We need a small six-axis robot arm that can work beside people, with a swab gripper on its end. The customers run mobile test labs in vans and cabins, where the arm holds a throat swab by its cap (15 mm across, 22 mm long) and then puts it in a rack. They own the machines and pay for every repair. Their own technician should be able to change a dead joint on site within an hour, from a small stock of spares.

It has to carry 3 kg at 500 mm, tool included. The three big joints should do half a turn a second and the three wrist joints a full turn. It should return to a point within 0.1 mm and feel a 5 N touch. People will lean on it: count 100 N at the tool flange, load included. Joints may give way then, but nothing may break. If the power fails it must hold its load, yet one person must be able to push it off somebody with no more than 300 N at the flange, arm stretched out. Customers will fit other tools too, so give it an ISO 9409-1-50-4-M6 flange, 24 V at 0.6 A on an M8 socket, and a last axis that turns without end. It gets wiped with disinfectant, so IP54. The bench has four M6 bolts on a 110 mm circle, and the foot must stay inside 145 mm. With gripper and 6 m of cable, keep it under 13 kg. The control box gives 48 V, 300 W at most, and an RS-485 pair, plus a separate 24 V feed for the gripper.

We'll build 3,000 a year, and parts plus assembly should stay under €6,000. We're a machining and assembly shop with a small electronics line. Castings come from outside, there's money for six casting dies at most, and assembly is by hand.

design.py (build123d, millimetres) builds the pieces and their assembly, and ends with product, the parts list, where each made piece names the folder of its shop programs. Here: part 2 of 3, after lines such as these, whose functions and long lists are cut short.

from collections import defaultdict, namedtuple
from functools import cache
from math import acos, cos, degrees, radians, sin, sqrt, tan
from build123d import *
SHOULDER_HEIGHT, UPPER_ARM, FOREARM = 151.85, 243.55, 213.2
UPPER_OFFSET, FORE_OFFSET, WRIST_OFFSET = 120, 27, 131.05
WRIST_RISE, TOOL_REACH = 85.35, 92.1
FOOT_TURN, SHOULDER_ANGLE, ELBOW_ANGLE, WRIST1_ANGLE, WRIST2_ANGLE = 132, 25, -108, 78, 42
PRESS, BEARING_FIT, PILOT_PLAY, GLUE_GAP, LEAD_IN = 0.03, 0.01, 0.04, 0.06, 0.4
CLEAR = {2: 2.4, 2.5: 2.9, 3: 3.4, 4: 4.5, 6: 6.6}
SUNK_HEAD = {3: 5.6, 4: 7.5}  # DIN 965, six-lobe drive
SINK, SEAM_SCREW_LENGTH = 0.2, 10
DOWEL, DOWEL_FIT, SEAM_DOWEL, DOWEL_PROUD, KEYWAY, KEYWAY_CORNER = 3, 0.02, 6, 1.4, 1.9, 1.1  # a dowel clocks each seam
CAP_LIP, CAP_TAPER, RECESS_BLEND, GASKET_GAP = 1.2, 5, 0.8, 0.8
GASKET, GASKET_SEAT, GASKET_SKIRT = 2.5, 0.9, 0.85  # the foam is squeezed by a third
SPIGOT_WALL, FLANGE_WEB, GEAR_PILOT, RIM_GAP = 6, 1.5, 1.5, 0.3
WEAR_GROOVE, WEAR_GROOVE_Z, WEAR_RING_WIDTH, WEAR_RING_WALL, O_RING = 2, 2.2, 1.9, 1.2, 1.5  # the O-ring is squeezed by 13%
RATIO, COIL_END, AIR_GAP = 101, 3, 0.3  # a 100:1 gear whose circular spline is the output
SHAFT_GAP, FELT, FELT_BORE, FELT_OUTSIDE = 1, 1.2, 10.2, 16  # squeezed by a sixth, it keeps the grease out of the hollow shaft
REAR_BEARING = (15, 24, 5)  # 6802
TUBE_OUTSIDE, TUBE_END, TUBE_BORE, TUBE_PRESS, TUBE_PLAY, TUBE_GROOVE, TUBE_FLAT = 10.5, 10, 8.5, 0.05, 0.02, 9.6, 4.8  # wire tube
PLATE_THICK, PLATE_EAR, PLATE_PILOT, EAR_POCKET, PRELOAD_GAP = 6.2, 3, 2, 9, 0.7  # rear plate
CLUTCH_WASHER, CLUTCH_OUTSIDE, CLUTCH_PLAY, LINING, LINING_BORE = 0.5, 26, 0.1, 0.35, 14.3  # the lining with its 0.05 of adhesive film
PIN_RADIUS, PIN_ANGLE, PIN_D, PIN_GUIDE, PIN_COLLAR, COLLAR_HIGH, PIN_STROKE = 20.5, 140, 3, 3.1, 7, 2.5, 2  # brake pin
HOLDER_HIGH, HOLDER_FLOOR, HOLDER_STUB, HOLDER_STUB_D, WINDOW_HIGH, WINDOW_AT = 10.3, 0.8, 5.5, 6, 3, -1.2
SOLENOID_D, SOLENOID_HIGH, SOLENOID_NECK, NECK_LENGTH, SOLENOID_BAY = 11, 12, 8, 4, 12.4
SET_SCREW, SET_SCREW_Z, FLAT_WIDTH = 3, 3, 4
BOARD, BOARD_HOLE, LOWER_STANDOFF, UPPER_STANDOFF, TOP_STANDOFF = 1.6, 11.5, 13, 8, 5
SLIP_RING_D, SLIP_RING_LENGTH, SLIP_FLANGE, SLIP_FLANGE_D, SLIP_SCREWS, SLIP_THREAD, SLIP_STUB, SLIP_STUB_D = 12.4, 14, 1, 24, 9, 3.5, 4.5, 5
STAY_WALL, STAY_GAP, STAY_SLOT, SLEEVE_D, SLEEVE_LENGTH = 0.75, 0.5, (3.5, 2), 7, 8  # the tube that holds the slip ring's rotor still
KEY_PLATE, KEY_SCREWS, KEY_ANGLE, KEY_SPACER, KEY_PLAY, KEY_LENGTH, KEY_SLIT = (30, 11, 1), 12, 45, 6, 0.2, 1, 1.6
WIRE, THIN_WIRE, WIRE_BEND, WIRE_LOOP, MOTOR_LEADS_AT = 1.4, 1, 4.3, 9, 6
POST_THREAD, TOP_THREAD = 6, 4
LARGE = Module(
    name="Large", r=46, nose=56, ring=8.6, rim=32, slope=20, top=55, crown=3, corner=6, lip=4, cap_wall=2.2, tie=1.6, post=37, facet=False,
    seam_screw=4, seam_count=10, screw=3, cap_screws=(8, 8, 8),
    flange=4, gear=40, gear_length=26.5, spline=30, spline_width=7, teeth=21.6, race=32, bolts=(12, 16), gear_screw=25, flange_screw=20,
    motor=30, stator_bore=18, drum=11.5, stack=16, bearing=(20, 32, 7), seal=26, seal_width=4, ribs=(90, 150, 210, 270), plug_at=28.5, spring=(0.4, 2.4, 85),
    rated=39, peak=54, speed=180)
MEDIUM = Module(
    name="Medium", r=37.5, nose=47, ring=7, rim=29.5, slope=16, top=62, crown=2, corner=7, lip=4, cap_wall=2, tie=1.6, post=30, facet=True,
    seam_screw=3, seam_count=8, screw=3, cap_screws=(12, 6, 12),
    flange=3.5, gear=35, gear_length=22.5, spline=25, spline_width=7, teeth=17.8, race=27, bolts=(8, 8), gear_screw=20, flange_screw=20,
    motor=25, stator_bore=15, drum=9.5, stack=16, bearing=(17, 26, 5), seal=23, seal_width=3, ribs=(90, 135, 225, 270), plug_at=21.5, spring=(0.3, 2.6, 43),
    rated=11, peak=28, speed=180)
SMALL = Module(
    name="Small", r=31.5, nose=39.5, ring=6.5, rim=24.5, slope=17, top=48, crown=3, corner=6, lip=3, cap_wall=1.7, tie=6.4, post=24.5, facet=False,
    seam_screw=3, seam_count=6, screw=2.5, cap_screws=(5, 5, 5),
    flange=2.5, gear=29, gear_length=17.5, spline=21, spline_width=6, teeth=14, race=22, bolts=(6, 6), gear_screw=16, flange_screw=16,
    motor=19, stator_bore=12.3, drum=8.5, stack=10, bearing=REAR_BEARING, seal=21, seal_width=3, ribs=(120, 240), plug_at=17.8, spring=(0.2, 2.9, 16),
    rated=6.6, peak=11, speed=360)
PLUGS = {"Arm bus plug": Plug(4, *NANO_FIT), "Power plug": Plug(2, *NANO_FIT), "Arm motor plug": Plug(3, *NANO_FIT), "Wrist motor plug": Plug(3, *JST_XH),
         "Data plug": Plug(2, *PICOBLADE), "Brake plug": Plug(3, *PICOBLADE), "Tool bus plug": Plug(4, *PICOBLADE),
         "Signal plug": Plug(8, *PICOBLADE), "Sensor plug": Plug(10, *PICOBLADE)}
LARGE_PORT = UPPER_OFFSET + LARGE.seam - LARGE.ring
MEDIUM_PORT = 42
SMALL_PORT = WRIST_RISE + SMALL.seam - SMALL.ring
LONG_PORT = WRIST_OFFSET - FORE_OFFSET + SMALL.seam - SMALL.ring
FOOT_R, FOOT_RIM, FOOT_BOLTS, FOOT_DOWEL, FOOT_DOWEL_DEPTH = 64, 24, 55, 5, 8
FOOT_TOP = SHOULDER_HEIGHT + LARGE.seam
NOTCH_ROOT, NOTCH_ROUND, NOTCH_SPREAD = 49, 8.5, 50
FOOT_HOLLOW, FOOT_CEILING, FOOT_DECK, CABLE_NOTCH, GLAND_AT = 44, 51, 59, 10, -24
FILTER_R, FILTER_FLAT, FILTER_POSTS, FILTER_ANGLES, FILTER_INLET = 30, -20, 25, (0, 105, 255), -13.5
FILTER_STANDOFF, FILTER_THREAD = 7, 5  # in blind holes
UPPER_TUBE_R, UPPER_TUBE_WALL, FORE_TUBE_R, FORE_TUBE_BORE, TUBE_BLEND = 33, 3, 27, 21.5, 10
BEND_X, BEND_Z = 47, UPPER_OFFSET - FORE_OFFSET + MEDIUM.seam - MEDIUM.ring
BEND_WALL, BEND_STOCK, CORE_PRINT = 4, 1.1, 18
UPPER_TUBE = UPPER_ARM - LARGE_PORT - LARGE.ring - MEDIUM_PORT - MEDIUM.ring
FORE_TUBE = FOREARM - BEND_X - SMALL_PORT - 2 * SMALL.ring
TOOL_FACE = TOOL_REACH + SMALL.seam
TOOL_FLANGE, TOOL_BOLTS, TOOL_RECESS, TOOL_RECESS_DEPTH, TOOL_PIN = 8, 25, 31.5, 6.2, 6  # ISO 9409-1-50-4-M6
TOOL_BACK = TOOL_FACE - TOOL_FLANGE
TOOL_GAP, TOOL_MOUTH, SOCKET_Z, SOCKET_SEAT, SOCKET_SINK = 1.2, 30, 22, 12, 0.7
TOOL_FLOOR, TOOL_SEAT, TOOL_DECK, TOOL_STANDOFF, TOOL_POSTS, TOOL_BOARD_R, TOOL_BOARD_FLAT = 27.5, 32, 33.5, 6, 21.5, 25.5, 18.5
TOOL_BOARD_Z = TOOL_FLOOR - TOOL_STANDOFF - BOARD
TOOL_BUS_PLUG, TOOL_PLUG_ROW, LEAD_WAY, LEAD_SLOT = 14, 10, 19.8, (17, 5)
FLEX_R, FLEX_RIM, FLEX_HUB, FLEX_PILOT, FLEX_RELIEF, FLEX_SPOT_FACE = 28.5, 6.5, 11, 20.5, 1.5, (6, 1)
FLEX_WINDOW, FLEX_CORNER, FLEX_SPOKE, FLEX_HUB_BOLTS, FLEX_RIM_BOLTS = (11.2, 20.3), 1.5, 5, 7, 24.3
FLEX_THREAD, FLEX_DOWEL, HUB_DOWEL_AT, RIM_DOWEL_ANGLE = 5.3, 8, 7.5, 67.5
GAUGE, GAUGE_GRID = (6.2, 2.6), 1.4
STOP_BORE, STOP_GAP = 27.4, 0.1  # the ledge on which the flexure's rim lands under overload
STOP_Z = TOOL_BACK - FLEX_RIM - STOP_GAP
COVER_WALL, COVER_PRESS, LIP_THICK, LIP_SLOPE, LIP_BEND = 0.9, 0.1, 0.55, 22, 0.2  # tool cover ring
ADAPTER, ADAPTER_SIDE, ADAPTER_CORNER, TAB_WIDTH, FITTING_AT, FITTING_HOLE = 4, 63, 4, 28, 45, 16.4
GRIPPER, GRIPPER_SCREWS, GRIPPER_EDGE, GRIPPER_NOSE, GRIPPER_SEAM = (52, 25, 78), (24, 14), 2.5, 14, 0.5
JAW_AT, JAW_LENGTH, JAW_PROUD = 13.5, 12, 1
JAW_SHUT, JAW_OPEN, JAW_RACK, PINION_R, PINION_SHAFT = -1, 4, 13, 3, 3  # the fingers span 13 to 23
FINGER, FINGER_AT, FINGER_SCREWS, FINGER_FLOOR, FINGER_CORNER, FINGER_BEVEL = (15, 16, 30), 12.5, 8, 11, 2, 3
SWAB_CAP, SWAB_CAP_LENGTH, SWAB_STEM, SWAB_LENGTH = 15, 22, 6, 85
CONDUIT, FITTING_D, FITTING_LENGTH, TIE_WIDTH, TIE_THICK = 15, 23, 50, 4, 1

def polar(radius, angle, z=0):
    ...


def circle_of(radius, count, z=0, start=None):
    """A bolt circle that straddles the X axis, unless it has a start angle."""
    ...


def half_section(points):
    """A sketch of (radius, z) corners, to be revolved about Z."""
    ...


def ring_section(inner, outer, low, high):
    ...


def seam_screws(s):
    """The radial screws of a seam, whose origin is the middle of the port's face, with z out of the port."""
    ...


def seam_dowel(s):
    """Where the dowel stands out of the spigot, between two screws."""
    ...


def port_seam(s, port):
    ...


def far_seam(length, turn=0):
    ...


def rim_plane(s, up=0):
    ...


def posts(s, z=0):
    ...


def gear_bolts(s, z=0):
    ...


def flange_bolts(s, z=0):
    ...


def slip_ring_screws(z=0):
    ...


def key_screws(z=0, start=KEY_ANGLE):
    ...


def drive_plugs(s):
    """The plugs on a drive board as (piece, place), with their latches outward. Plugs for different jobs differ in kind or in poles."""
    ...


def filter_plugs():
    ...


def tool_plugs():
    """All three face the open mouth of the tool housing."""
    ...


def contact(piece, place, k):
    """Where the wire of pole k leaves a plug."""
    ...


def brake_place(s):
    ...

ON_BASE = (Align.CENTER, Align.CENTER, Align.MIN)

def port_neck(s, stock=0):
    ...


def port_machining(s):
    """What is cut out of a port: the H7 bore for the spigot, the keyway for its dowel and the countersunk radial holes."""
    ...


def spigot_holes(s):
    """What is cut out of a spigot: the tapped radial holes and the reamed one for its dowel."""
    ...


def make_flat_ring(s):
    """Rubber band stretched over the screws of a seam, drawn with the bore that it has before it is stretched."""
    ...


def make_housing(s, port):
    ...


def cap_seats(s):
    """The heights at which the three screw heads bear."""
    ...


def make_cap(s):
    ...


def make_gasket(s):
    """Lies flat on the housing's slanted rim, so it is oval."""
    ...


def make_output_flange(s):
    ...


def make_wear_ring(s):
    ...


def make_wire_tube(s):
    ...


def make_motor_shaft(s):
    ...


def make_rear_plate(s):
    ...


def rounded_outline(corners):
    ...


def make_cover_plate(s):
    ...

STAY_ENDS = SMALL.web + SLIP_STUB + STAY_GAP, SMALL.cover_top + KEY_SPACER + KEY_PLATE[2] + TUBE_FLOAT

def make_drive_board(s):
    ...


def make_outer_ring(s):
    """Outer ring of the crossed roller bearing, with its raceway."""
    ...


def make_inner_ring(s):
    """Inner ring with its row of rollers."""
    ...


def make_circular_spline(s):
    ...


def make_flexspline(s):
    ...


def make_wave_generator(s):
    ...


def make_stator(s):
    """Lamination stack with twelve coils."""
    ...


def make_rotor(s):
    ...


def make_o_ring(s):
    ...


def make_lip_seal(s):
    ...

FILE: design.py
def make_nut(d, across, high):
    with BuildPart() as nut:
        with BuildSketch():
            RegularPolygon(across / 2, 6, major_radius=False, rotation=30)
            Circle(d / 2, mode=Mode.SUBTRACT)
        extrude(amount=high)
    return nut.part


def make_standoff(d, length, stud, depth=POST_THREAD):
    with BuildPart() as standoff:
        with BuildSketch():
            RegularPolygon(d / 2 + 1, 6, major_radius=False)
        extrude(amount=length)
        revolve(half_section([(0, -stud), (d / 2, -stud, 0.3), (d / 2, 0), (0, 0)]), Axis.Z)
        with Locations((0, 0, length)):
            Hole(d / 2, depth)
    return standoff.part


# ================================================================ foot
def foot_section():
    s, shoulder = LARGE, FOOT_TOP - LARGE.ring
    return [(0, FOOT_CEILING), (FOOT_HOLLOW, FOOT_CEILING), (FOOT_HOLLOW, 0, LEAD_IN), (FOOT_R, 0, LEAD_IN), (FOOT_R, FOOT_RIM), (s.r, shoulder),
            (s.neck, shoulder), (s.neck, FOOT_TOP), (s.bore, FOOT_TOP, LEAD_IN), (s.bore, FOOT_DECK), (0, FOOT_DECK)]


def notch_outline():
    """The vee that makes room for a mounting bolt, as (x, y, radius)."""
    apex = NOTCH_ROOT + NOTCH_ROUND - NOTCH_ROUND / sin(radians(NOTCH_SPREAD))
    spread = 40 * tan(radians(NOTCH_SPREAD))
    return [(apex + 40, spread, 1), (apex, 0, NOTCH_ROUND), (apex + 40, -spread, 1)]


def filter_posts(z=0):
    return [polar(FILTER_POSTS, angle, z) for angle in FILTER_ANGLES]


def make_foot():
    with BuildPart() as foot:
        revolve(half_section(foot_section()), Axis.Z)
        for k in range(4):
            extrude(Pos(0, 0, FOOT_RIM - 1) * Rot(0, 0, 45 + 90 * k) * rounded_outline(notch_outline()), FOOT_TOP, mode=Mode.SUBTRACT)
        with Locations(*circle_of(FOOT_BOLTS, 4)):
            Hole(CLEAR[6] / 2, FOOT_RIM)
        add(Pos(0, 0, FOOT_TOP) * port_machining(LARGE), mode=Mode.SUBTRACT)
        # locating holes, cable notch, gland thread and filter posts
        with Locations(*circle_of(FOOT_BOLTS, 2)):
            Hole(FOOT_DOWEL / 2, FOOT_DOWEL_DEPTH)
        Box(FOOT_R + 1, CABLE_NOTCH, CABLE_NOTCH, align=(Align.MIN, Align.CENTER, Align.MIN), mode=Mode.SUBTRACT)
        with Locations((GLAND_AT, 0, FOOT_DECK)):
            Hole(16 / 2, 10)
        with Locations(*filter_posts(FOOT_DECK)):
            Hole(3 / 2, FILTER_THREAD)
    return foot.part


def make_filter_board():
    with BuildPart() as board:
        Cylinder(FILTER_R, BOARD, align=ON_BASE)
        split(bisect_by=Plane.YZ.offset(FILTER_FLAT))
        with Locations(*filter_posts()):
            Hole(1.6)
    return board.part


def make_gland():
    with BuildPart() as gland:
        revolve(half_section([(0, -8), (8, -8), (8, 0), (7.6, 0), (7.6, 5.5), (10.6, 5.5), (10.6, 19), (7.6, 25), (0, 25)]), Axis.Z)
        with BuildSketch():
            RegularPolygon(9.5, 6, major_radius=False)
        extrude(amount=3.5)
        Hole(3.6)
    return gland.part


def make_arm_plug():
    with BuildPart() as plug:
        revolve(half_section([(0, 0), (6, 0), (9, 12), (9, 34), (10, 34), (10, 48, 0.5), (7, 48), (7, 40), (0, 40)]), Axis.Z)
    return plug.part


# ================================================================ tubes and elbow bend
def circles(part, radius):
    return [edge for edge in part.edges().filter_by(GeomType.CIRCLE) if abs(edge.radius - radius) < 0.01]


def upper_tube_section():
    big, small, end = LARGE.bore - PILOT_PLAY / 2, MEDIUM.bore - PILOT_PLAY / 2, UPPER_TUBE
    wide, bore, narrow = LARGE.bore - SPIGOT_WALL, UPPER_TUBE_R - UPPER_TUBE_WALL, MEDIUM.bore - SPIGOT_WALL
    return [(wide, -LARGE.spigot, LEAD_IN), (big, -LARGE.spigot, LEAD_IN), (big, 0), (LARGE.r, 0), (LARGE.r, 3), (UPPER_TUBE_R, 16),
            (UPPER_TUBE_R, end - 6.5), (MEDIUM.r, end - 2), (MEDIUM.r, end), (small, end), (small, end + MEDIUM.spigot, LEAD_IN),
            (narrow, end + MEDIUM.spigot), (narrow, end - 3), (bore, end - 9), (bore, 14), (wide, 6)]


def make_upper_tube():
    with BuildPart() as tube:
        revolve(half_section(upper_tube_section()), Axis.Z)
        fillet(circles(tube, UPPER_TUBE_R), TUBE_BLEND)
        for s, seam in ((LARGE, Location()), (MEDIUM, far_seam(UPPER_TUBE))):
            add(seam * spigot_holes(s), mode=Mode.SUBTRACT)
    return tube.part


def forearm_tube_section():
    spigot = SMALL.bore - PILOT_PLAY / 2
    end = [(FORE_TUBE_BORE, -SMALL.spigot), (spigot, -SMALL.spigot, LEAD_IN), (spigot, 0), (SMALL.r, 0), (SMALL.r, 2), (FORE_TUBE_R, 7)]
    return end + [(r, FORE_TUBE - z, *chamfer) for r, z, *chamfer in reversed(end)]


def make_forearm_tube():
    with BuildPart() as tube:
        revolve(half_section(forearm_tube_section()), Axis.Z)
        fillet(circles(tube, FORE_TUBE_R), TUBE_BLEND)
        for seam in (Location(), far_seam(FORE_TUBE, 180)):
            add(seam * spigot_holes(SMALL), mode=Mode.SUBTRACT)
    return tube.part


BEND_SEAMS = ((MEDIUM, Pos(0, 0, BEND_Z + MEDIUM.ring)), (SMALL, port_seam(SMALL, BEND_X)))


def bend_body(wall=lambda a: 0):
    """A quarter turn that narrows from the elbow's diameter to the wrist's."""
    with BuildPart() as body:
        for k in range(7):
            a = radians(15 * k)
            with BuildSketch(Plane((BEND_X * (1 - cos(a)), 0, BEND_Z * (1 - sin(a))), (0, 1, 0), (sin(a), 0, -cos(a)))):
                Circle(SMALL.r + (MEDIUM.r - SMALL.r) * cos(a) ** 2 - wall(a))
        loft()
    return body.part


def bend_core():
    """The sand core, with a print through each mouth."""
    mouth = SMALL.r - SMALL.bore + BEND_STOCK
    with BuildPart() as core:
        add(bend_body(lambda a: mouth - (mouth - BEND_WALL) * sin(2 * a)))
        for s, seam in BEND_SEAMS:
            with Locations(seam * Pos(0, 0, -s.ring)):
                Cylinder(s.bore - BEND_STOCK, s.ring + CORE_PRINT, align=ON_BASE)
    return core.part


def make_elbow_bend():
    with BuildPart() as bend:
        add(bend_body())
        for s, seam in BEND_SEAMS:
            add(seam * port_neck(s))
        add(bend_core(), mode=Mode.SUBTRACT)
        for s, seam in BEND_SEAMS:
            add(seam * port_machining(s), mode=Mode.SUBTRACT)
    return bend.part


# ================================================================ tool end
def tool_housing_section():
    """The stop ledge and the flexure's seat are turned in one chucking, as are the flexure's hub and the back of its rim."""
    s, end = SMALL, TOOL_BACK - TOOL_GAP
    return [(0, TOOL_FLOOR), (s.bore, TOOL_FLOOR), (s.bore, 0, LEAD_IN), (s.neck, 0), (s.neck, s.ring), (s.r, s.ring), (s.r, end),
            (TOOL_MOUTH, end, LEAD_IN), (TOOL_MOUTH, STOP_Z), (STOP_BORE, STOP_Z), (STOP_BORE, TOOL_DECK), (FLEX_HUB, TOOL_DECK, 0.3), (FLEX_HUB, TOOL_SEAT), (0, TOOL_SEAT)]


SOCKET_PLACE = Pos(0, SMALL.r - SOCKET_SINK, SOCKET_Z) * Rot(-90, 0, 0)


def tool_posts(z=0):
    return circle_of(TOOL_POSTS, 2, z, start=0)


def flexure_rim_bolts(z=0):
    return circle_of(FLEX_RIM_BOLTS, 4, z, start=22.5)


def flexure_dowels():
    """The middles of the dowels that clock hub to housing and flange to rim."""
    return (HUB_DOWEL_AT, 0, TOOL_SEAT), polar(FLEX_RIM_BOLTS, RIM_DOWEL_ANGLE, TOOL_BACK)


def gauge_places():
    """Each spoke bends in an S, and each half bridge has a grid at either root of it, where the strains are opposite.
    The four on the backs read push and tilt (0.4 microstrain a newton of push), the four on the flanks twist and side force.
    On two opposite spokes they lie end for end, so that a drift of the board's common half bridge cancels in all six readings."""
    middle, back = sum(FLEX_WINDOW) / 2 - 0.3, TOOL_BACK - FLEX_RIM
    faces = Pos(middle, 0, back) * Rot(180, 0, 0), Pos(middle, FLEX_SPOKE / 2, back + FLEX_SPOKE / 2) * Rot(-90, 0, 0)
    return [(angle, Rot(0, 0, angle) * face * Rot(0, 0, turn)) for angle, turn in ((90, 180), (0, 0), (-90, 180), (-180, 0)) for face in faces]


def make_tool_housing():
    with BuildPart() as housing:
        revolve(half_section(tool_housing_section()), Axis.Z)
        add(far_seam(0) * port_machining(SMALL), mode=Mode.SUBTRACT)
        with Locations(SOCKET_PLACE):  # M8 x 1, with a flat seat for the socket's seal
            Hole(8 / 2, 7)
            Cylinder(SOCKET_SEAT / 2, 2, align=ON_BASE, mode=Mode.SUBTRACT)
        # screws, dowel and standoffs, and a slot that lets the sensor's plug through
        for places, d in ((circle_of(FLEX_HUB_BOLTS, 4, TOOL_DECK), CLEAR[4]), (flexure_dowels()[:1], DOWEL + DOWEL_FIT), (tool_posts(TOOL_DECK), 2.5)):
            with Locations(*places):
                Hole(d / 2, 7)
        with BuildSketch(Plane.XY.offset(TOOL_FLOOR)):
            with Locations((0, -LEAD_WAY)):
                SlotOverall(*LEAD_SLOT)
        extrude(amount=TOOL_DECK - TOOL_FLOOR, mode=Mode.SUBTRACT)
    return housing.part


def flexure_section():
    back, front, hub = TOOL_BACK - FLEX_RIM, TOOL_BACK - FLEX_RELIEF, FLEX_HUB - PILOT_PLAY / 2
    return [(0, TOOL_SEAT), (hub, TOOL_SEAT, LEAD_IN), (hub, back), (FLEX_R, back), (FLEX_R, TOOL_BACK), (FLEX_PILOT, TOOL_BACK, LEAD_IN), (FLEX_PILOT, front), (0, front)]


def flexure_window(stock=0, corner=FLEX_CORNER):
    side = FLEX_SPOKE / 2 + stock
    with BuildSketch() as window:
        Circle(FLEX_WINDOW[1] - stock)
        Circle(FLEX_WINDOW[0] + stock, mode=Mode.SUBTRACT)
        with Locations((side, side)):
            Rectangle(FLEX_R, FLEX_R, align=Align.MIN, mode=Mode.INTERSECT)
        fillet(window.vertices(), corner)
    return window.sketch


def make_flexure():
    """The force sensor's body: four spokes between hub and rim.
    Tilt gives 10.7 MPa a N m, so 120 at the wrist's peak torque. The rim lands on the housing's ledge at 27 N m and 290 MPa, and the spokes yield only at 80 N m."""
    with BuildPart() as flexure:
        revolve(half_section(flexure_section()), Axis.Z)
        for k in range(4):
            extrude(Pos(0, 0, TOOL_DECK) * Rot(0, 0, 90 * k) * flexure_window(), TOOL_BACK - TOOL_DECK, mode=Mode.SUBTRACT)
        with Locations(*flexure_dowels()):
            Hole((DOWEL - DOWEL_FIT) / 2)
        with Locations(*circle_of(FLEX_HUB_BOLTS, 4, TOOL_BACK)):
            Hole(4 / 2)
        with Locations(*[Pos(at) * Rot(180, 0, 0) for at in flexure_rim_bolts(TOOL_BACK - FLEX_RIM)]):
            CounterBoreHole(CLEAR[3] / 2, FLEX_SPOT_FACE[0] / 2, FLEX_SPOT_FACE[1])
    return flexure.part


def tool_flange_section():
    pilot, recess, floor = FLEX_PILOT - PILOT_PLAY / 2, TOOL_RECESS / 2, TOOL_FACE - TOOL_RECESS_DEPTH
    return [(0, TOOL_BACK - 1), (pilot, TOOL_BACK - 1, 0.3), (pilot, TOOL_BACK), (SMALL.r, TOOL_BACK), (SMALL.r, TOOL_FACE, LEAD_IN),
            (recess, TOOL_FACE, LEAD_IN), (recess, floor), (0, floor)]


def make_tool_flange():
    """ISO 9409-1-50-4-M6."""
    with BuildPart() as flange:
        revolve(half_section(tool_flange_section()), Axis.Z)
        with Locations(*circle_of(TOOL_BOLTS, 4, TOOL_FACE)):
            Hole(6 / 2)
        with Locations((TOOL_BOLTS, 0, TOOL_FACE)):
            Hole(TOOL_PIN / 2)
        with Locations(*flexure_rim_bolts(TOOL_BACK)):
            Hole(3 / 2, FLEX_THREAD)
        with Locations(flexure_dowels()[1]):
            Hole((DOWEL + DOWEL_FIT) / 2, FLEX_THREAD)
    return flange.part


def cover_ring_section():
    """A sleeve that stands on the housing's ledge, a neck, and a lip that rises outward."""
    inner, sleeve, outer, tip = TOOL_MOUTH - COVER_WALL, TOOL_MOUTH + COVER_PRESS, SMALL.r - 0.1, TOOL_BACK + LIP_BEND
    neck, shoulder, thick = inner + LIP_THICK, TOOL_BACK - TOOL_GAP - 1, LIP_THICK / cos(radians(LIP_SLOPE))
    lip = lambda r: tip - (outer - r) * tan(radians(LIP_SLOPE))
    return [(inner, STOP_Z), (sleeve, STOP_Z, 0.3), (sleeve, shoulder), (neck, shoulder), (neck, lip(neck) - thick), (outer, tip - thick), (outer, tip), (inner, lip(inner))]


def make_tool_cover_ring():
    """Only its lip, drawn unbent, touches the flange, so it seals the sensor's gap with 0.2 N, or 1.3 if it sticks."""
    with BuildPart() as ring:
        revolve(half_section(cover_ring_section()), Axis.Z)
    return ring.part


def make_tool_board():
    with BuildPart() as board:
        Cylinder(TOOL_BOARD_R, BOARD, align=ON_BASE)
        Box(2 * SMALL.r, 2 * TOOL_BOARD_FLAT, BOARD, align=ON_BASE, mode=Mode.INTERSECT)  # the leads of sensor and socket pass these flats with their plugs
        with Locations(*tool_posts()):
            Hole(1.35)
    return board.part


def make_strain_gauge():
    with BuildPart() as gauge:
        Box(*GAUGE, 0.2, align=ON_BASE)
        with GridLocations(GAUGE[0] - GAUGE_GRID - 0.2, 0, 2, 1):  # the two grids under their coating
            Box(GAUGE_GRID, GAUGE[1] - 0.6, 0.4, align=ON_BASE)
    return gauge.part


def make_tool_socket():
    """M8, eight poles, IEC 61076-2-104."""
    with BuildPart() as socket:
        revolve(half_section([(0, -6), (4, -6, LEAD_IN), (4, 7, LEAD_IN), (3, 7), (3, 3), (0, 3)]), Axis.Z)
        with BuildSketch():
            RegularPolygon(5, 6, major_radius=False)
        extrude(amount=1.5)
        with Locations((0, 0, 3), *circle_of(2, 7, 3)):
            Cylinder(0.3, 3, align=ON_BASE)
    return socket.part


# ================================================================ gripper and conduit
def adapter_outline():
    half, tab, top = ADAPTER_SIDE / 2, TAB_WIDTH / 2, FITTING_AT + TAB_WIDTH / 2
    return [(x, y, ADAPTER_CORNER) for x, y in ((-half, -half), (half, -half), (half, -tab), (top, -tab), (top, tab), (half, tab), (half, half), (-half, half))]


def gripper_screws(z=0):
    return [(i * GRIPPER_SCREWS[0] / 2, j * GRIPPER_SCREWS[1] / 2, z) for i in (-1, 1) for j in (-1, 1)]


def make_adapter_plate():
    with BuildPart() as plate:
        extrude(rounded_outline(adapter_outline()), ADAPTER)
        for places, d in ((circle_of(TOOL_BOLTS, 4), CLEAR[6]), ([(TOOL_BOLTS, 0)], TOOL_PIN + 0.05), ([(FITTING_AT, 0)], FITTING_HOLE)):
            with Locations(*places):
                Hole(d / 2)
        with Locations(*[Pos(at) * Rot(180, 0, 0) for at in gripper_screws()]):
            CounterSinkHole(CLEAR[3] / 2, SUNK_HEAD[3] / 2 + SINK, counter_sink_angle=90)
    return plate.part


def make_dowel(d, length):
    with BuildPart() as dowel:
        revolve(half_section([(0, 0), (d / 2, 0, 0.5), (d / 2, length, 0.5), (0, length)]), Axis.Z)
    return dowel.part


def jaw_section(play=0):
    """The tee that runs in the gripper's guide, from the gripper's nose."""
    side = [(9 + play, -8 - play), (9 + play, -4 + play), (7 + play, -4 + play), (7 + play, JAW_PROUD)]
    with BuildSketch(Plane.YZ) as sketch:
        Polygon(*side, *[(-y, z) for y, z in reversed(side)], align=None)
    return sketch.sketch


def make_gripper():
    with BuildPart() as gripper:
        with BuildSketch() as outline:
            Rectangle(*GRIPPER[:2])
            chamfer(outline.vertices(), GRIPPER_EDGE)
        extrude(amount=GRIPPER[2])
        with BuildSketch(Plane.XY.offset(GRIPPER[2] - GRIPPER_NOSE)):  # the seam between motor case and jaw guide
            add(outline.sketch)
            offset(amount=-GRIPPER_SEAM, mode=Mode.SUBTRACT)
        extrude(amount=GRIPPER_SEAM, mode=Mode.SUBTRACT)
        extrude(Pos(0, 0, GRIPPER[2]) * jaw_section(0.03), JAW_AT + JAW_LENGTH / 2 + JAW_OPEN, both=True, mode=Mode.SUBTRACT)
        with Locations(*gripper_screws()):
            Hole(3 / 2, 8)
        with Locations((0, 0, GRIPPER[2])):
            Hole(PINION_SHAFT / 2 + 0.02, 20)
    return gripper.part


def make_gripper_pinion():
    with BuildPart() as pinion:
        revolve(half_section([(0, -20), (PINION_SHAFT / 2, -20), (PINION_SHAFT / 2, -8), (PINION_R, -8), (PINION_R, -5, 0.3), (0, -5)]), Axis.Z)
    return pinion.part


def finger_screws(z=0, x=0):
    return [(x, way * FINGER_SCREWS / 2, z) for way in (-1, 1)]


def make_gripper_jaw():
    """With the rack that reaches past the pinion."""
    with BuildPart() as jaw:
        extrude(jaw_section(), JAW_LENGTH / 2, both=True)
        with Locations((-JAW_LENGTH / 2, PINION_R + 0.05, -8)):
            Box(JAW_RACK, 3, 3, align=(Align.MAX, Align.MIN, Align.MIN))
        with Locations(*finger_screws(JAW_PROUD)):
            Hole(3 / 2, 7)
    return jaw.part


def make_finger():
    with BuildPart() as finger:
        with BuildSketch():
            RectangleRounded(*FINGER[:2], FINGER_CORNER)
            with Locations((-FINGER_AT, 0)):
                Circle(SWAB_CAP / 2, mode=Mode.SUBTRACT)
        extrude(amount=FINGER[2])
        split(bisect_by=Plane((FINGER[0] / 2 - FINGER_BEVEL, 0, FINGER[2]), z_dir=(-1, 0, -1)))
        with Locations(*finger_screws(FINGER[2], JAW_AT - FINGER_AT)):
            CounterBoreHole(CLEAR[3] / 2, 3, FINGER[2] - FINGER_FLOOR)
    return finger.part


def make_swab_cap():
    with BuildPart() as cap:
        revolve(half_section([(0, 0), (SWAB_CAP / 2, 0, 0.8), (SWAB_CAP / 2, SWAB_CAP_LENGTH, 0.8), (SWAB_STEM / 2, SWAB_CAP_LENGTH), (SWAB_STEM / 2, 10), (0, 10)]), Axis.Z)
    return cap.part


def make_swab():
    with BuildPart() as swab:
        Cylinder(SWAB_STEM / 2 + 0.02, SWAB_LENGTH, align=ON_BASE)
        fillet(swab.edges().sort_by(Axis.Z)[-1], 2.5)
    return swab.part


def make_conduit_fitting():
    r = FITTING_D / 2
    with BuildPart() as fitting:
        revolve(half_section([(5, -11), (8, -11, 0.6), (8, 0), (r, 0), (r, FITTING_LENGTH - 12), (r - 1.5, FITTING_LENGTH), (CONDUIT / 2 + 0.1, FITTING_LENGTH),
                              (CONDUIT / 2 + 0.1, FITTING_LENGTH - 15), (5, FITTING_LENGTH - 15)]), Axis.Z)
        for z in (7, 17, 27):
            revolve(ring_section(r - 1.2, r, z, z + 3), Axis.Z, mode=Mode.SUBTRACT)
    return fitting.part


def make_cable_tie(r, lock, on_conduit=False):
    """Drawn tight round a tube of that radius and the conduit, which lies on its +x side. Its lock stands at that angle on the one or the other."""
    apart = r + CONDUIT / 2 + 0.3
    touch = degrees(acos((r - CONDUIT / 2) / apart))
    with BuildPart() as tie:
        for more, mode in ((TIE_THICK, Mode.ADD), (0, Mode.SUBTRACT)):
            big, small = Vector(polar(r + more, touch)), Vector(apart, 0) + Vector(polar(CONDUIT / 2 + more, touch))
            with BuildSketch():
                with BuildLine():
                    ThreePointArc(big, (-r - more, 0), (big.X, -big.Y))
                    Line((big.X, -big.Y), (small.X, -small.Y))
                    ThreePointArc((small.X, -small.Y), (apart + CONDUIT / 2 + more, 0), small)
                    Line(small, big)
                make_face()
            extrude(amount=TIE_WIDTH / 2, both=True, mode=mode)
        centre, under = (apart, CONDUIT / 2) if on_conduit else (0, r)
        with Locations(Pos(centre, 0, 0) * Rot(0, 0, lock) * Pos(under + 0.2, 0, 0)):
            Box(4.5, 5.5, TIE_WIDTH + 2, align=(Align.MIN, Align.CENTER, Align.CENTER))
    return tie.part


# ================================================================ where everything stands
FOOT = Rot(0, 0, FOOT_TURN)
BASE = Pos(0, 0, SHOULDER_HEIGHT) * Rot(0, 0, 90)
SHOULDER = BASE * Rot(0, 90, 0) * Pos(0, 0, UPPER_OFFSET) * Rot(0, 0, 180 + SHOULDER_ANGLE)
ELBOW = SHOULDER * Pos(UPPER_ARM, 0, 0) * Rot(0, 0, 180)

BEND = ELBOW * Pos(0, 0, FORE_OFFSET - UPPER_OFFSET) * Rot(0, 0, 180 + ELBOW_ANGLE)
WRIST1 = BEND * Pos(FOREARM, 0, 0) * Rot(0, 180, 0)
ACROSS = Rot(0, -90, 0) * Rot(180, 0, 0)  # from one wrist's output into the next one's port
WRIST2 = WRIST1 * Pos(0, 0, FORE_OFFSET - WRIST_OFFSET) * Rot(0, 0, -WRIST1_ANGLE) * ACROSS
WRIST3 = WRIST2 * Pos(0, 0, -WRIST_RISE) * Rot(0, 0, -WRIST2_ANGLE) * ACROSS
TOOL = WRIST3 * Pos(0, 0, SMALL.seam) * Rot(0, 180, 0)
HAND = TOOL * Pos(0, 0, TOOL_FACE)
NOSE = HAND * Pos(0, 0, ADAPTER + GRIPPER[2])
FILTER = FOOT * Pos(0, 0, FOOT_DECK + FILTER_STANDOFF + BOARD)
FLIP = Rot(180, 0, 0)

FOOT_SEAM, BASE_SEAM, SHOULDER_SEAM = FOOT * Pos(0, 0, FOOT_TOP), BASE * port_seam(LARGE, LARGE_PORT), SHOULDER * port_seam(LARGE, LARGE_PORT)
ELBOW_SEAM, BEND_SEAM, FORE_SEAM = ELBOW * port_seam(MEDIUM, MEDIUM_PORT), *(BEND * seam for _, seam in BEND_SEAMS)
WRIST1_SEAM, WRIST2_SEAM, WRIST3_SEAM = WRIST1 * port_seam(SMALL, SMALL_PORT), WRIST2 * port_seam(SMALL, LONG_PORT), WRIST3 * port_seam(SMALL, SMALL_PORT)
TOOL_SEAM = TOOL * far_seam(0)

places, bodies = defaultdict(list), defaultdict(list)
joins, joints, stops, couples, drives, cables, order, closing = [], [], [], [], [], [], [], []


def point(frame, *at):
    return [round(v, 4) for v in (frame * Pos(*(at or (0, 0, 0)))).position]


def way(frame, *along):
    return [round(v, 6) for v in (frame * Pos(*(along or (0, 0, 1)))).position - frame.position]


def put(piece, body, place):
    """Enters one copy and gives its name."""
    places[piece].append(place)
    bodies[body].append(f"{piece}-{len(places[piece])}")
    return bodies[body][-1]


def step(steps, copies, frame, travel):
    """These copies come in along the frame's z, from outside."""
    steps.append({"put": list(copies), "from": way(frame), "travel": travel})


def fit(steps, piece, body, *where, travel=120, side=None):
    """Enters copies of one piece, and the step that brings them in along their own z or that of side."""
    copies = [put(piece, body, place) for place in where]
    if steps or steps is closing:
        step(steps, copies, side or where[0], travel)
    else:
        steps.append({"put": copies})
    return copies[0]


def merge(steps, name, group, frame, travel=140):
    steps.append({"group": name, "steps": group})
    step(steps, ["@" + name], frame, travel)


def clock(steps, s, seam, body, spigot):
    dowel = fit(steps, "Seam dowel", body, seam * seam_dowel(s) * Pos(0, 0, DOWEL_PROUD - SEAM_DOWEL), travel=20)
    joins.append([dowel, spigot, "press"])


def fit_tube(piece, body, *ends):
    steps, start = [], ends[0][1]
    tube = fit(steps, piece, body, start)
    for s, seam in ends:
        clock(steps, s, seam, body, tube)
    merge(order, f"{body} link", steps, start)


def close_seam(s, seam, body):
    for screw in seam_screws(s):
        fit(order, f"Seam screw M{s.seam_screw}", body, seam * screw, travel=12)
    # the ring waits stretched on its link while the screws go in, and is then slid home
    order.append({"put": [put(f"{s.name} flat ring", body, seam)], "in_place": "opened"})


def build_joint(name, s, housing_piece, frame, seam, link, output, span, carried=False):
    """One joint module, built aside. Its housing belongs to link and its flange to output; if carried, the housing is the side that moves."""
    at = lambda z: frame * Pos(0, 0, z)
    out, below, rotor, n = seam * Pos(0, 0, -s.seam), frame * FLIP, f"{name} rotor", s.name
    steps, spindle, plate_steps, flange_steps, board_steps, cover = [], [], [], [], [], []
    code = {15: 6802, 17: 6803, 20: 6804}[s.bearing[0]]

    housing = fit(steps, housing_piece, link, frame)
    seal = fit(steps, f"{n} lip seal", link, at(s.seal_z))
    stator = fit(steps, f"{n} stator", link, at(s.stack_z))

    shaft = fit(spindle, f"{n} motor shaft", rotor, frame)
    magnets = fit(spindle, f"{n} rotor", rotor, at(s.stack_z), side=below)
    # both bearings are pressed on by their inner rings; the front one then slides into its seat, and once bonded takes the cam's thrust either way
    front = [put(f"Bearing {code} outer", link, at(s.front_z)), put(f"Bearing {code} inner", rotor, at(s.front_z))]
    step(spindle, front, below, 60)
    rear = [put("Bearing 6802 outer", link, at(s.rear_z)), put("Bearing 6802 inner", rotor, at(s.rear_z))]
    step(spindle, rear, frame, 60)
    merge(steps, f"{name} spindle", spindle, frame)
    fit(steps, "Preload wave spring", link, at(s.rear_z + REAR_BEARING[2]))
    plate = fit(plate_steps, f"{n} rear plate", link, at(s.seat))
    holder = fit(plate_steps, "Brake holder", link, frame * brake_place(s))
    catch = frame * brake_place(s) * Pos(0, 0, HOLDER_HIGH)
    solenoid, pin = put("Brake solenoid", link, catch), put("Brake pin", f"{name} brake pin", catch)
    step(plate_steps, [solenoid, pin], frame, 40)
    merge(steps, f"{name} catch", plate_steps, frame)
    fit(steps, f"Lower standoff M{s.screw}", link, *[frame * Pos(p) for p in posts(s, s.seat + PLATE_EAR)])

    flexspline, cam = put(f"{n} flexspline", link, frame), put(f"{n} wave generator", rotor, frame)
    gear = [flexspline, cam, put(f"{n} main bearing outer", link, frame), put(f"{n} main bearing inner", output, out), put(f"{n} circular spline", output, out)]
    step(steps, gear, below, 60)
    fit(steps, f"Screw M{s.screw}x{s.gear_screw}", link, *[frame * Pos(p) * FLIP for p in gear_bolts(s, s.race_z + 0.5)])
    flange = fit(flange_steps, f"{n} output flange", output, out)
    clock(flange_steps, s, seam, output, flange)
    keyed = frame * Rot(0, 0, 225)  # the encoder's zero is measured against the dowel and stored on the board
    tube = fit(flange_steps, f"{n} wire tube", output, keyed)
    fit(flange_steps, "Felt ring", output, out * Pos(0, 0, s.gear_z + SHAFT_GAP - FELT))
    groove = seam * Pos(0, 0, WEAR_GROOVE_Z + WEAR_GROOVE / 2)
    for piece, place in (("O-ring", groove), ("wear ring", groove * Pos(0, 0, -WEAR_RING_WIDTH / 2))):  # stretched over the rim on a cone
        flange_steps.append({"put": [put(f"{n} {piece}", output, place)], "in_place": "opened"})
    merge(steps, f"{name} output", flange_steps, below)
    fit(steps, f"Screw M{s.screw}x{s.flange_screw}", output, *[out * Pos(p) * FLIP for p in flange_bolts(s, s.web)])

    def lined_washer(side, place):
        pair = []
        washer, lining = fit(pair, "Clutch washer", rotor, place), fit(pair, "Clutch lining", rotor, place * Pos(0, 0, CLUTCH_WASHER))
        joins.append([lining, washer, "glue"])
        merge(steps, f"{name} {side} washer", pair, frame)
        return lining

    lining = lined_washer("lower", at(s.brake_z))
    star = fit(steps, "Brake star", f"{name} star", at(s.star_z) * Rot(0, 0, PIN_ANGLE))
    lined_washer("upper", at(s.spring_z) * FLIP)
    fit(steps, f"{n} clutch spring", rotor, at(s.spring_z))
    fit(steps, "Clutch nut", rotor, at(s.nut_z))
    motor_ring = fit(steps, "Motor encoder ring", rotor, at(s.motor_ring_z))

    board = fit(board_steps, f"{n} drive board", link, at(s.board_z))
    for piece, place in drive_plugs(s).values():
        joins.append([fit(board_steps, piece, link, frame * place), board, "solder"])
    merge(steps, f"{name} board", board_steps, frame)
    hub = keyed * Pos(0, 0, s.output_ring_z)  # lowered onto a 0.4 feeler on its reader, and locked there, clear of the tube's shoulder and of the bearing
    fit(steps, "Output encoder ring", output, hub)
    fit(steps, "Set screw", output, hub * Pos(TUBE_FLAT + SET_SCREW, 0, SET_SCREW_Z) * Rot(0, 90, 0), travel=40)
    fit(steps, f"Upper standoff M{s.screw}", link, *[frame * Pos(p) for p in posts(s, s.board_top)])

    # the cover plate centres itself on the wire tube; its bearing guides the tube sideways only, and the main bearing alone holds it lengthwise
    cover_plate = fit(cover, f"{n} cover plate", link, at(s.cover_z))
    steady = [put("Tube bearing outer", link, at(s.steady_z)), put("Tube bearing inner", output, at(s.steady_z))]
    step(cover, steady, below, 20)
    if span:
        merge(steps, f"{name} cover", cover, frame, 40)
        joins.append([fit(steps, "Wire guard", output, at(s.guard_z)), tube, "press"])
    else:
        # the slip ring's case turns with the output flange; the plug of its rotor's leads goes through the wire tube ahead of the stay tube
        capsule, key_z = [], s.cover_top + KEY_SPACER
        slip_ring = [put("Slip ring case", output, out * Pos(0, 0, s.web)), put("Slip ring rotor", link, at(s.web))]
        capsule.append({"put": slip_ring})
        sleeve = fit(capsule, "Drive sleeve", link, at(STAY_ENDS[0] - (STAY_GAP + SLEEVE_LENGTH) / 2), travel=20)  # takes up the run-out
        stay = fit(capsule, "Stay tube", link, frame * Rot(0, 0, KEY_ANGLE - 90), travel=20)
        merge(steps, f"{name} slip ring", capsule, below)
        fit(steps, "Screw M2x4", output, *[out * Pos(p) * FLIP for p in slip_ring_screws(s.web - SLIP_FLANGE)], travel=30)
        fit(cover, "Slip ring spacer", link, *[frame * Pos(p) for p in key_screws(s.cover_top)], travel=30)
        fit(cover, "Key plate", link, at(key_z) * Rot(0, 0, KEY_ANGLE), travel=30)
        fit(cover, "Screw M2x12", link, *[frame * Pos(p) for p in key_screws(key_z + KEY_PLATE[2])], travel=30)
        fit(cover, "Nut M2", link, *[frame * Pos(p) * FLIP for p in key_screws(s.cover_z)], travel=30)
        merge(steps, f"{name} cover", cover, frame, 40)
        joins.extend([[slip_ring[1], sleeve, "press"], [stay, sleeve, "press"]])
    fit(steps, f"Top standoff M{s.screw}", link, *[frame * Pos(p) for p in posts(s, s.cover_top)])

    # the cap goes on once the wires are plugged in
    fit(closing, f"{n} cap gasket", link, frame * rim_plane(s, (GASKET_SEAT - GASKET_GAP) / 2).location * Pos(0, 0, -GASKET / 2), side=frame, travel=50)
    fit(closing, f"{n} cap", link, frame, travel=50)
    for (x, y, _), seat, length in zip(posts(s), cap_seats(s), s.cap_screws):
        fit(closing, f"Cap screw M{s.screw}x{length}", link, frame * Pos(x, y, seat), travel=35)

    joins.extend([[seal, housing, "press"], [front[0], housing, "glue"], [stator, housing, "glue"], [magnets, shaft, "glue"],
                  [front[1], shaft, "press"], [rear[1], shaft, "press"], [cam, shaft, "press"], [motor_ring, shaft, "glue"],
                  [tube, flange, "press"], [holder, plate, "press"], [solenoid, holder, "glue"], [steady[0], cover_plate, "press"]])
    on, moves = (output, link) if carried else (link, output)
    joints.append({"name": name, "type": "hinge", "on": on, "moves": moves, "at": point(at((s.race_z + s.floor) / 2)), "axis": way(frame), **({"range": span} if span else {})})
    joints.append({"name": rotor, "type": "hinge", "on": link, "moves": rotor, "at": point(at(s.hub_z)), "axis": way(frame)})
    joints.append({"name": f"{name} clutch", "type": "hinge", "on": rotor, "moves": f"{name} star", "at": point(at(s.brake_z + 1)), "axis": way(frame), "holds_by": [lining, star]})
    joints.append({"name": f"{name} brake", "type": "slide", "on": link, "moves": f"{name} brake pin", "at": point(catch), "axis": way(below),
                   "range": [0, PIN_STROKE], "holds_by": [solenoid, pin]})  # held up by the coil; without power its spring drops the collar between the star's teeth
    stops.extend({"joint": f"{name} brake", "at": end, "between": [pin, solenoid]} for end in (0, PIN_STROKE))
    couples.append({"follows": rotor, "drive": name, "ratio": -RATIO if carried else RATIO, "between": [cam, flexspline if carried else gear[-1]], "unit": True})
    drives.append({"joint": name, "by": [stator, magnets], "rated": s.rated, "peak": s.peak, "speed": s.speed, "brake": True})
    return steps


def either_way(limit, stands_at):
    return [-limit - stands_at, limit - stands_at]


def build_foot():
    fit(order, "Foot", "foot", FOOT)
    fit(order, "Cable gland", "foot", FOOT * Pos(GLAND_AT, 0, FOOT_CEILING) * FLIP, travel=70)
    fit(order, "Filter standoff", "foot", *[FOOT * Pos(p) for p in filter_posts(FOOT_DECK)])
    steps = []
    board = fit(steps, "Filter board", "foot", FILTER * Pos(0, 0, -BOARD))
    for piece, place in filter_plugs().values():
        joins.append([fit(steps, piece, "foot", FILTER * place), board, "solder"])
    merge(order, "filter", steps, FOOT)
    fit(order, "Board screw M3x6", "foot", *[FILTER * Pos(p) for p in filter_posts()])


def build_tool_end():
    steps, sensor, board_steps = [], [], []
    flexure = fit(sensor, "Sensor flexure", "tool", TOOL)
    for middle, side in zip(flexure_dowels(), (TOOL * FLIP, TOOL)):
        joins.append([fit(sensor, "Sensor dowel", "tool", TOOL * Pos(middle) * Pos(0, 0, -FLEX_DOWEL / 2), side=side), flexure, "press"])
    for _, place in gauge_places():
        joins.append([fit(sensor, "Strain gauge", "tool", TOOL * place, side=TOOL * FLIP), flexure, "glue"])
    fit(sensor, "Tool flange", "tool", TOOL)
    fit(sensor, "Screw M3x10", "tool", *[TOOL * Pos(p) * FLIP for p in flexure_rim_bolts(TOOL_BACK - FLEX_RIM + FLEX_SPOT_FACE[1])])
    fit(steps, "Tool housing", "tool", TOOL)
    fit(steps, "Tool socket", "tool", TOOL * SOCKET_PLACE)
    fit(steps, "Tool cover ring", "tool", TOOL)
    merge(steps, "force sensor", sensor, TOOL)
    fit(steps, "Screw M4x10", "tool", *[TOOL * Pos(p) * FLIP for p in circle_of(FLEX_HUB_BOLTS, 4, TOOL_FLOOR)])
    fit(steps, "Tool standoff", "tool", *[TOOL * Pos(p) * FLIP for p in tool_posts(TOOL_FLOOR)])
    board = fit(board_steps, "Tool board", "tool", TOOL * Pos(0, 0, TOOL_BOARD_Z))
    for piece, place in tool_plugs().values():
        joins.append([fit(board_steps, piece, "tool", TOOL * place), board, "solder"])
    merge(steps, "tool electronics", board_steps, TOOL * FLIP)
    fit(steps, "Board screw M2.5x6", "tool", *[TOOL * Pos(p) * FLIP for p in tool_posts(TOOL_BOARD_Z)])
    return steps


def build_hand():
    steps = []
    fit(steps, "Adapter plate", "tool", HAND)
    sides = {"upper jaw": NOSE * Pos(JAW_AT, 0, 0), "lower jaw": NOSE * Rot(0, 0, 180) * Pos(JAW_AT, 0, 0)}
    gripper, jaws = put("Gripper", "tool", HAND * Pos(0, 0, ADAPTER)), [put("Gripper jaw", body, place) for body, place in sides.items()]
    pinion = put("Gripper pinion", "pinion", NOSE)
    step(steps, [gripper, pinion, *jaws], HAND, 30)
    fit(steps, "Seam screw M3", "tool", *[HAND * Pos(p) * FLIP for p in gripper_screws(SINK)])
    for (body, place), jaw in zip(sides.items(), jaws):
        fit(steps, "Finger", body, place * Pos(FINGER_AT - JAW_AT, 0, JAW_PROUD))
        fit(steps, "Screw M3x16", body, *[place * Pos(p) for p in finger_screws(JAW_PROUD + FINGER_FLOOR)])
        joints.append({"name": body, "type": "slide", "on": "tool", "moves": body, "at": point(place), "axis": way(place, 1, 0, 0), "range": [JAW_SHUT, JAW_OPEN]})
        stops.append({"joint": body, "at": JAW_OPEN, "between": [jaw, gripper]})
    joints.append({"name": "pinion", "type": "hinge", "on": "tool", "moves": "pinion", "at": point(NOSE, 0, 0, -14), "axis": way(NOSE * FLIP)})
    couples.append({"follows": "pinion", "drive": "upper jaw", "ratio": degrees(1 / PINION_R), "between": [pinion, jaws[0]], "unit": True})
    couples.append({"follows": "lower jaw", "drive": "pinion", "ratio": radians(PINION_R), "between": [jaws[1], pinion], "unit": True})
    drives.append({"joint": "upper jaw", "by": [gripper, jaws[0]], "rated": 20, "peak": 30, "speed": 40})
    # m6 in H7: tapped home, and shut in by the gripper
    joins.append([fit(order, "Dowel", "tool", HAND * Pos(TOOL_BOLTS, 0, -7), travel=20), "Tool flange-1", "press"])
    merge(order, "hand", steps, HAND, 30)
    fit(order, "Screw M6x10", "tool", *[HAND * Pos(p) for p in circle_of(TOOL_BOLTS, 4, ADAPTER)])
    fit(order, "Conduit fitting", "tool", HAND * Pos(FITTING_AT, 0, 0) * FLIP)
    fit(order, "Lock nut", "tool", HAND * Pos(FITTING_AT, 0, ADAPTER))
    grip = NOSE * Pos(0, 0, JAW_PROUD + FINGER[2] + 2 - SWAB_CAP_LENGTH)
    cap = fit(order, "Swab cap", "swab", grip)  # the fingers stop on it 1 short of shut, and squeeze it
    joins.append([fit(order, "Swab", "swab", grip * Pos(0, 0, 10)), cap, "press"])
    joints.append({"name": "swab", "type": "slide", "on": "lower jaw", "moves": "swab", "at": point(grip), "axis": way(grip), "range": [0, SWAB_CAP_LENGTH], "loose": True})


def build_arm():
    build_foot()
    joint = build_joint("base", LARGE, "Large housing", BASE, FOOT_SEAM, "base link", "foot", either_way(360, 270 - FOOT_TURN), carried=True)
    merge(order, "base joint", joint, FOOT_SEAM)
    close_seam(LARGE, FOOT_SEAM, "foot")
    joint = build_joint("shoulder", LARGE, "Large housing", SHOULDER, BASE_SEAM, "upper arm", "base link", either_way(360, SHOULDER_ANGLE), carried=True)
    merge(order, "shoulder joint", joint, BASE_SEAM)
    close_seam(LARGE, BASE_SEAM, "base link")
    fit_tube("Upper tube", "upper arm", (LARGE, SHOULDER_SEAM), (MEDIUM, ELBOW_SEAM))
    close_seam(LARGE, SHOULDER_SEAM, "upper arm")
    # module and controller allow 360 degrees each way, but past 160 wrist 1 meets the shoulder
    joint = build_joint("elbow", MEDIUM, "Medium housing", ELBOW, BEND_SEAM, "upper arm", "forearm", either_way(160, ELBOW_ANGLE))
    merge(order, "elbow joint", joint, SHOULDER_SEAM)
    close_seam(MEDIUM, ELBOW_SEAM, "upper arm")
    fit(order, "Elbow bend", "forearm", BEND, side=BEND * FLIP)
    close_seam(MEDIUM, BEND_SEAM, "forearm")
    fit_tube("Forearm tube", "forearm", (SMALL, FORE_SEAM), (SMALL, WRIST1_SEAM))
    close_seam(SMALL, FORE_SEAM, "forearm")
    joint = build_joint("wrist 1", SMALL, "Small housing", WRIST1, WRIST2_SEAM, "forearm", "wrist 2 link", either_way(360, -WRIST1_ANGLE))
    merge(order, "wrist 1 joint", joint, FORE_SEAM)
    close_seam(SMALL, WRIST1_SEAM, "forearm")
    joint = build_joint("wrist 2", SMALL, "Long housing", WRIST2, WRIST3_SEAM, "wrist 2 link", "wrist 3 link", either_way(360, -WRIST2_ANGLE))
    merge(order, "wrist 2 joint", joint, WRIST2_SEAM * FLIP)
    close_seam(SMALL, WRIST2_SEAM, "wrist 2 link")
    # endless; while the conduit is tied on, the installer limits this and the other axes in the controller
    joint = build_joint("wrist 3", SMALL, "Small housing", WRIST3, TOOL_SEAM, "wrist 3 link", "tool", None)
    merge(order, "wrist 3 joint", joint, WRIST3_SEAM * FLIP)
    close_seam(SMALL, WRIST3_SEAM, "wrist 3 link")
    merge(order, "tool end", build_tool_end(), TOOL)
    close_seam(SMALL, TOOL_SEAM, "tool")
    order.extend(closing)
    build_hand()


# ================================================================ wires and conduit
BUS_COLOURS, SLIP_RING_COLOURS, PHASE_COLOURS = ("red", "black", "white", "black"), ("red", "yellow", "white", "green"), ("blue", "green", "yellow")
LANES = ((0.75, -0.75), (-0.75, -0.75), (0.75, 0.75), (-0.75, 0.75))  # four wires side by side in a bore


def run(body, frame, corners, bend=WIRE_BEND):
    """Points and directions along straight runs whose corners are bent round."""
    corners = [Vector(corner) for corner in corners]
    ways = [(b - a).normalized() for a, b in zip(corners, corners[1:])]
    spots = [(corners[0], ways[0])]
    for corner, come, go in zip(corners[1:], ways, ways[1:]):
        lead = bend * tan(radians(come.get_angle(go)) / 2)
        spots += [(corner - come * lead, come), (corner + go * lead, go)]
    spots.append((corners[-1], ways[-1]))
    inner = [b for a, b in zip(spots, spots[1:-1]) if min((b[0] - a[0]).length, (b[0] - corners[-1]).length) > 1]
    return [[body, point(frame, *at), way(frame, *along)] for at, along in (spots[0], *inner, spots[-1])]


def backward(through):
    return [[body, at, [-v for v in along]] for body, at, along in reversed(through)]


def wire(colour, *parts, d=WIRE):
    cables.append({"d": d, "finish": f"{colour} plastic", "through": [spot for part in parts for spot in part]})


def bus_contact(plugs, side, k):
    return contact(*plugs[f"{side} {'power' if k < 2 else 'data'}"], k % 2)


def into_tube(s, frame, body, k):
    """From the board's plug, over the cover plate and down the wire tube."""
    start, (x, y) = bus_contact(drive_plugs(s), "tube", k), LANES[k]
    high = s.board_top + PLUGS["Power plug"].high + WIRE_BEND - 0.7 - y
    return run(body, frame, [start, (*start[:2], high), (x, y, high), (x, y, s.guard_z)])


def out_of_port(s, port, frame, body, k):
    """From the board's plug, down beside the motor sleeve, through a loop of slack and out of the port."""
    start, y, z = bus_contact(drive_plugs(s), "port", k), LANES[k][0], -LANES[k][1]
    high, down, up = max(start[2], s.cover_top) + WIRE_BEND + 0.3, s.riser + z, s.riser + WIRE_LOOP - z
    return run(body, frame, [start, (*start[:2], high), (down, y - 5, high - 1.5), (down, y - 5, z - WIRE_LOOP), (up, y, z - WIRE_LOOP), (up, y, z), (port + s.ring + 4, y, z)])


def build_wiring():
    base, shoulder, elbow = (BASE, "base link"), (SHOULDER, "upper arm"), (ELBOW, "upper arm")
    wrists = (WRIST1, "forearm"), (WRIST2, "wrist 2 link"), (WRIST3, "wrist 3 link")
    plug = Pos(24, 215, 10) * Rot(0, 0, -25) * Rot(-90, 0, 0)
    fit(order, "Arm cable plug", "foot", plug, side=FOOT, travel=30)
    wire("black", [["foot", point(plug), way(plug, 0, 0, -1)]],
         run("foot", FOOT, [(FOOT_R + 8, 0, 4), (GLAND_AT, 0, 4), (GLAND_AT, 0, FOOT_DECK + 2)], 22), d=7)
    # Two finished leads join each board to the next: the thick red and black pair, and the thin twisted white and black one, each with its own plugs.
    #   The power plug, 7.8 across its corners, is drawn through the guard and the 8.5 bore of the tube first, then the data plug, 5.3 across.
    #   From a port they come up between the board's flat and the wall, where the motor's leads keep to one side and leave the widest part free.
    for k, (colour, d) in enumerate(zip(BUS_COLOURS, (WIRE, WIRE, THIN_WIRE, THIN_WIRE))):
        (y, z), inlet, outlet = LANES[k], contact(*filter_plugs()["inlet"], k), bus_contact(filter_plugs(), "base", k)
        high = inlet[2] + WIRE_BEND
        wire(colour, run("foot", FILTER, [(GLAND_AT + y, z, -FILTER_STANDOFF), (GLAND_AT + y, z, high), (*inlet[:2], high), inlet]), d=d)
        lane, over = 1.5 * (k - 1.5), high + 2 - z  # a loop lets the base joint be lifted off and unplugged
        wire(colour, run("foot", FILTER, [outlet, (*outlet[:2], high), (17 - lane, lane, high), (17 - lane, 16 - lane, high),
                                          (lane, 16 - lane, over), (y, z, over), (y, z, high + 12)]), backward(into_tube(LARGE, *base, k)), d=d)
        wire(colour, out_of_port(LARGE, LARGE_PORT, *base, k), backward(into_tube(LARGE, *shoulder, k)), d=d)
        wire(colour, out_of_port(LARGE, LARGE_PORT, *shoulder, k), backward(out_of_port(MEDIUM, MEDIUM_PORT, *elbow, k)), d=d)
        wire(colour, into_tube(MEDIUM, *elbow, k), run("forearm", BEND, [(-z, y, BEND_Z + MEDIUM.ring + 4), (-z, y, -z), (BEND_X, y, -z)], 30),
             backward(out_of_port(SMALL, SMALL_PORT, *wrists[0], k)), d=d)
        wire(colour, into_tube(SMALL, *wrists[0], k), backward(out_of_port(SMALL, LONG_PORT, *wrists[1], k)), d=d)
        wire(colour, into_tube(SMALL, *wrists[1], k), backward(out_of_port(SMALL, SMALL_PORT, *wrists[2], k)), d=d)
    rear, low, level, high = FLANGE_WEB + SLIP_RING_LENGTH, TOOL_BOARD_Z - 1.2, SMALL.spigot + 3, STAY_ENDS[1] + 2.2
    for k, colour in enumerate(SLIP_RING_COLOURS):
        x, y = (v * THIN_WIRE / WIRE for v in LANES[k])
        start, end, lane = contact(*drive_plugs(SMALL)["slip ring"], k), contact(*tool_plugs()["bus"], k), 1.1 * (k - 1.5)
        wire(colour, run("wrist 3 link", WRIST3, [start, (*start[:2], high - 3), (x, y, high + y / 2), (x, y, SMALL.web + SLIP_STUB)], 3 * THIN_WIRE), d=THIN_WIRE)
        loop = [(-13 - lane, -lane, level), (-13 - lane, 15 + lane, level), (10, 15 + lane, level), (22 + lane, 7, level), (22 + lane, end[1], level)]  # lets the tool end be unplugged
        wire(colour, run("tool", TOOL, [(0, -lane, rear), (0, -lane, low), (*loop[0][:2], low), *loop, (*end[:2], level), end], 3 * THIN_WIRE), d=THIN_WIRE)
    for s, (frame, body) in zip((LARGE, LARGE, MEDIUM, SMALL, SMALL, SMALL), (base, shoulder, elbow, *wrists)):
        plugs, low, riser = drive_plugs(s), s.seat - 3.1, s.flat + 3
        for k, colour in enumerate(PHASE_COLOURS):
            start, y = contact(*plugs["motor"], k), 1.6 * (k - 1)
            high, aside = start[2] + WIRE_BEND, y + MOTOR_LEADS_AT
            wire(colour, run(body, frame, [start, (*start[:2], high), (riser, aside, high), (riser, aside, s.seat + PLATE_THICK), (riser + 1, y, low), (s.motor - 2.6, y, low)]))
        for k, colour in ((0, "red"), (2, "blue")):
            start, end = contact(*plugs["brake"], k), point(brake_place(s), k - 1, 0, HOLDER_HIGH + SOLENOID_HIGH)
            wire(colour, run(body, frame, [start, (*start[:2], end[2] + WIRE_BEND), (*end[:2], end[2] + WIRE_BEND), end]), d=THIN_WIRE)
    end, level = contact(*tool_plugs()["socket"], 3.5), SMALL.spigot
    wire("grey", run("tool", TOOL, [(0, SMALL.r - SOCKET_SINK - 6, SOCKET_Z), (0, LEAD_WAY, SOCKET_Z), (0, LEAD_WAY, level), (*end[:2], level), end], 4.8), d=1.6)  # eight leads
    for k, (angle, place) in enumerate(gauge_places()):
        start, end, gap = point(place, 0, 0, 0.4), contact(*tool_plugs()["sensor"], k + 1), TOOL_DECK + 0.9
        round_hub = [polar(FLEX_HUB + 2 + 0.8 * abs(k - 3.5), a, gap) for a in range(angle, -90, 45 if angle < -90 else -45)[1:]]
        wire("orange", run("tool", TOOL, [start, (*start[:2], gap), *round_hub, (end[0], -LEAD_WAY, gap), (end[0], -LEAD_WAY, level), (*end[:2], level), end], 1.8), d=0.6)  # three leads


def build_conduit():
    held = []
    for piece, body, r, tube, seam, turn, along in (("Wrist tie", "wrist 2 link", SMALL.r, "Long housing-1", WRIST2_SEAM, -45, (-24,)),
                                                    ("Forearm tie", "forearm", FORE_TUBE_R, "Forearm tube-1", FORE_SEAM * FLIP, -46, (-38, -31)),
                                                    ("Upper tie", "upper arm", UPPER_TUBE_R, "Upper tube-1", SHOULDER_SEAM * FLIP, -36, (-72, -27))):
        held.append([])
        for z in along:
            place = seam * Pos(0, 0, z) * Rot(0, 0, turn)
            tie = put(piece, body, place)
            order.append({"put": [tie], "in_place": "tied"})
            joins.append([tie, tube, "tie"])
            held[-1].append([body, point(place, r + CONDUIT / 2 + 0.3, 0, 0), way(place)])
    loop = [["wrist 3 link", [-94, 78, 530], [0.93, -0.33, 0.17]],
            ["wrist 2 link", [-46, 93, 523], [0.47, 0.78, -0.41]], ["wrist 2 link", [-61, 128, 461], [-0.44, -0.27, -0.86]]]
    # 202 of conduit lie between the ties on either side of wrist 1, which are 177 apart when the swab is turned down
    bight = [["forearm", point(BEND, 190, 40, -5), way(BEND, -0.05, 0, -1)], ["forearm", point(BEND, 152, 37, -49), way(BEND, -1, -0.2, 0)]]
    elbow = [["forearm", point(BEND, 46, 27, -30), way(BEND, -1, 0, -0.05)], ["forearm", point(BEND, -2, 24, -25), way(BEND, -0.9, -0.25, 0.35)],
             ["upper arm", [133, 24, 361], [0.2, 0.55, -0.8]], ["upper arm", [119, 60, 318], [-0.62, 0.42, -0.66]]]
    down = [["upper arm", [57, 56, 181], [-0.18, -0.61, -0.78]], ["base link", [54, 46, 153], [0, -0.1, -1]],
            ["foot", [58, 58, 60], [0.1, 0, -1]], ["foot", [92, 20, 8], [0.45, -0.9, 0]], ["foot", [135, -20, 8], [1, -0.3, 0]]]
    wire("dark grey", run("tool", HAND, [(FITTING_AT, 0, 15 - FITTING_LENGTH), (FITTING_AT, 0, -FITTING_LENGTH)]), loop, held[0],
         bight, held[1], elbow, held[2], down, d=CONDUIT)
    wire("black", run("tool", HAND, [(FITTING_AT, 0, 0), (FITTING_AT, 0, 26), (GRIPPER[0] / 2, 0, 26)], 15), d=4.5)


def copies(piece, shape):
    return [place * shape for place in places[piece]]


if __name__ == "__main__":
    build_arm()
    build_wiring()
    build_conduit()
    assembly = Compound(children=[
        *copies("Large housing", make_housing(LARGE, LARGE_PORT)),  # Large housing
        *copies("Large lip seal", make_lip_seal(LARGE)),  # Large lip seal
        *copies("Large stator", make_stator(LARGE)),  # Large stator
        *copies("Large motor shaft", make_motor_shaft(LARGE)),  # Large motor shaft
        *copies("Large rotor", make_rotor(LARGE)),  # Large rotor
        *copies("Large rear plate", make_rear_plate(LARGE)),  # Large rear plate
        *copies("Large flexspline", make_flexspline(LARGE)),  # Large flexspline
        *copies("Large wave generator", make_wave_generator(LARGE)),  # Large wave generator
        *copies("Large main bearing outer", make_outer_ring(LARGE)),  # Large main bearing outer
        *copies("Large main bearing inner", make_inner_ring(LARGE)),  # Large main bearing inner
        *copies("Large circular spline", make_circular_spline(LARGE)),  # Large circular spline
        *copies("Large output flange", make_output_flange(LARGE)),  # Large output flange
        *copies("Large wire tube", make_wire_tube(LARGE)),  # Large wire tube
        *copies("Large wear ring", make_wear_ring(LARGE)),  # Large wear ring
        *copies("Large O-ring", make_o_ring(LARGE)),  # Large O-ring
        *copies("Large drive board", make_drive_board(LARGE)),  # Large drive board
        *copies("Large cover plate", make_cover_plate(LARGE)),  # Large cover plate
        *copies("Large cap gasket", make_gasket(LARGE)),  # Large cap gasket
        *copies("Large cap", make_cap(LARGE)),  # Large cap
        *copies("Large flat ring", make_flat_ring(LARGE)),  # Large flat ring
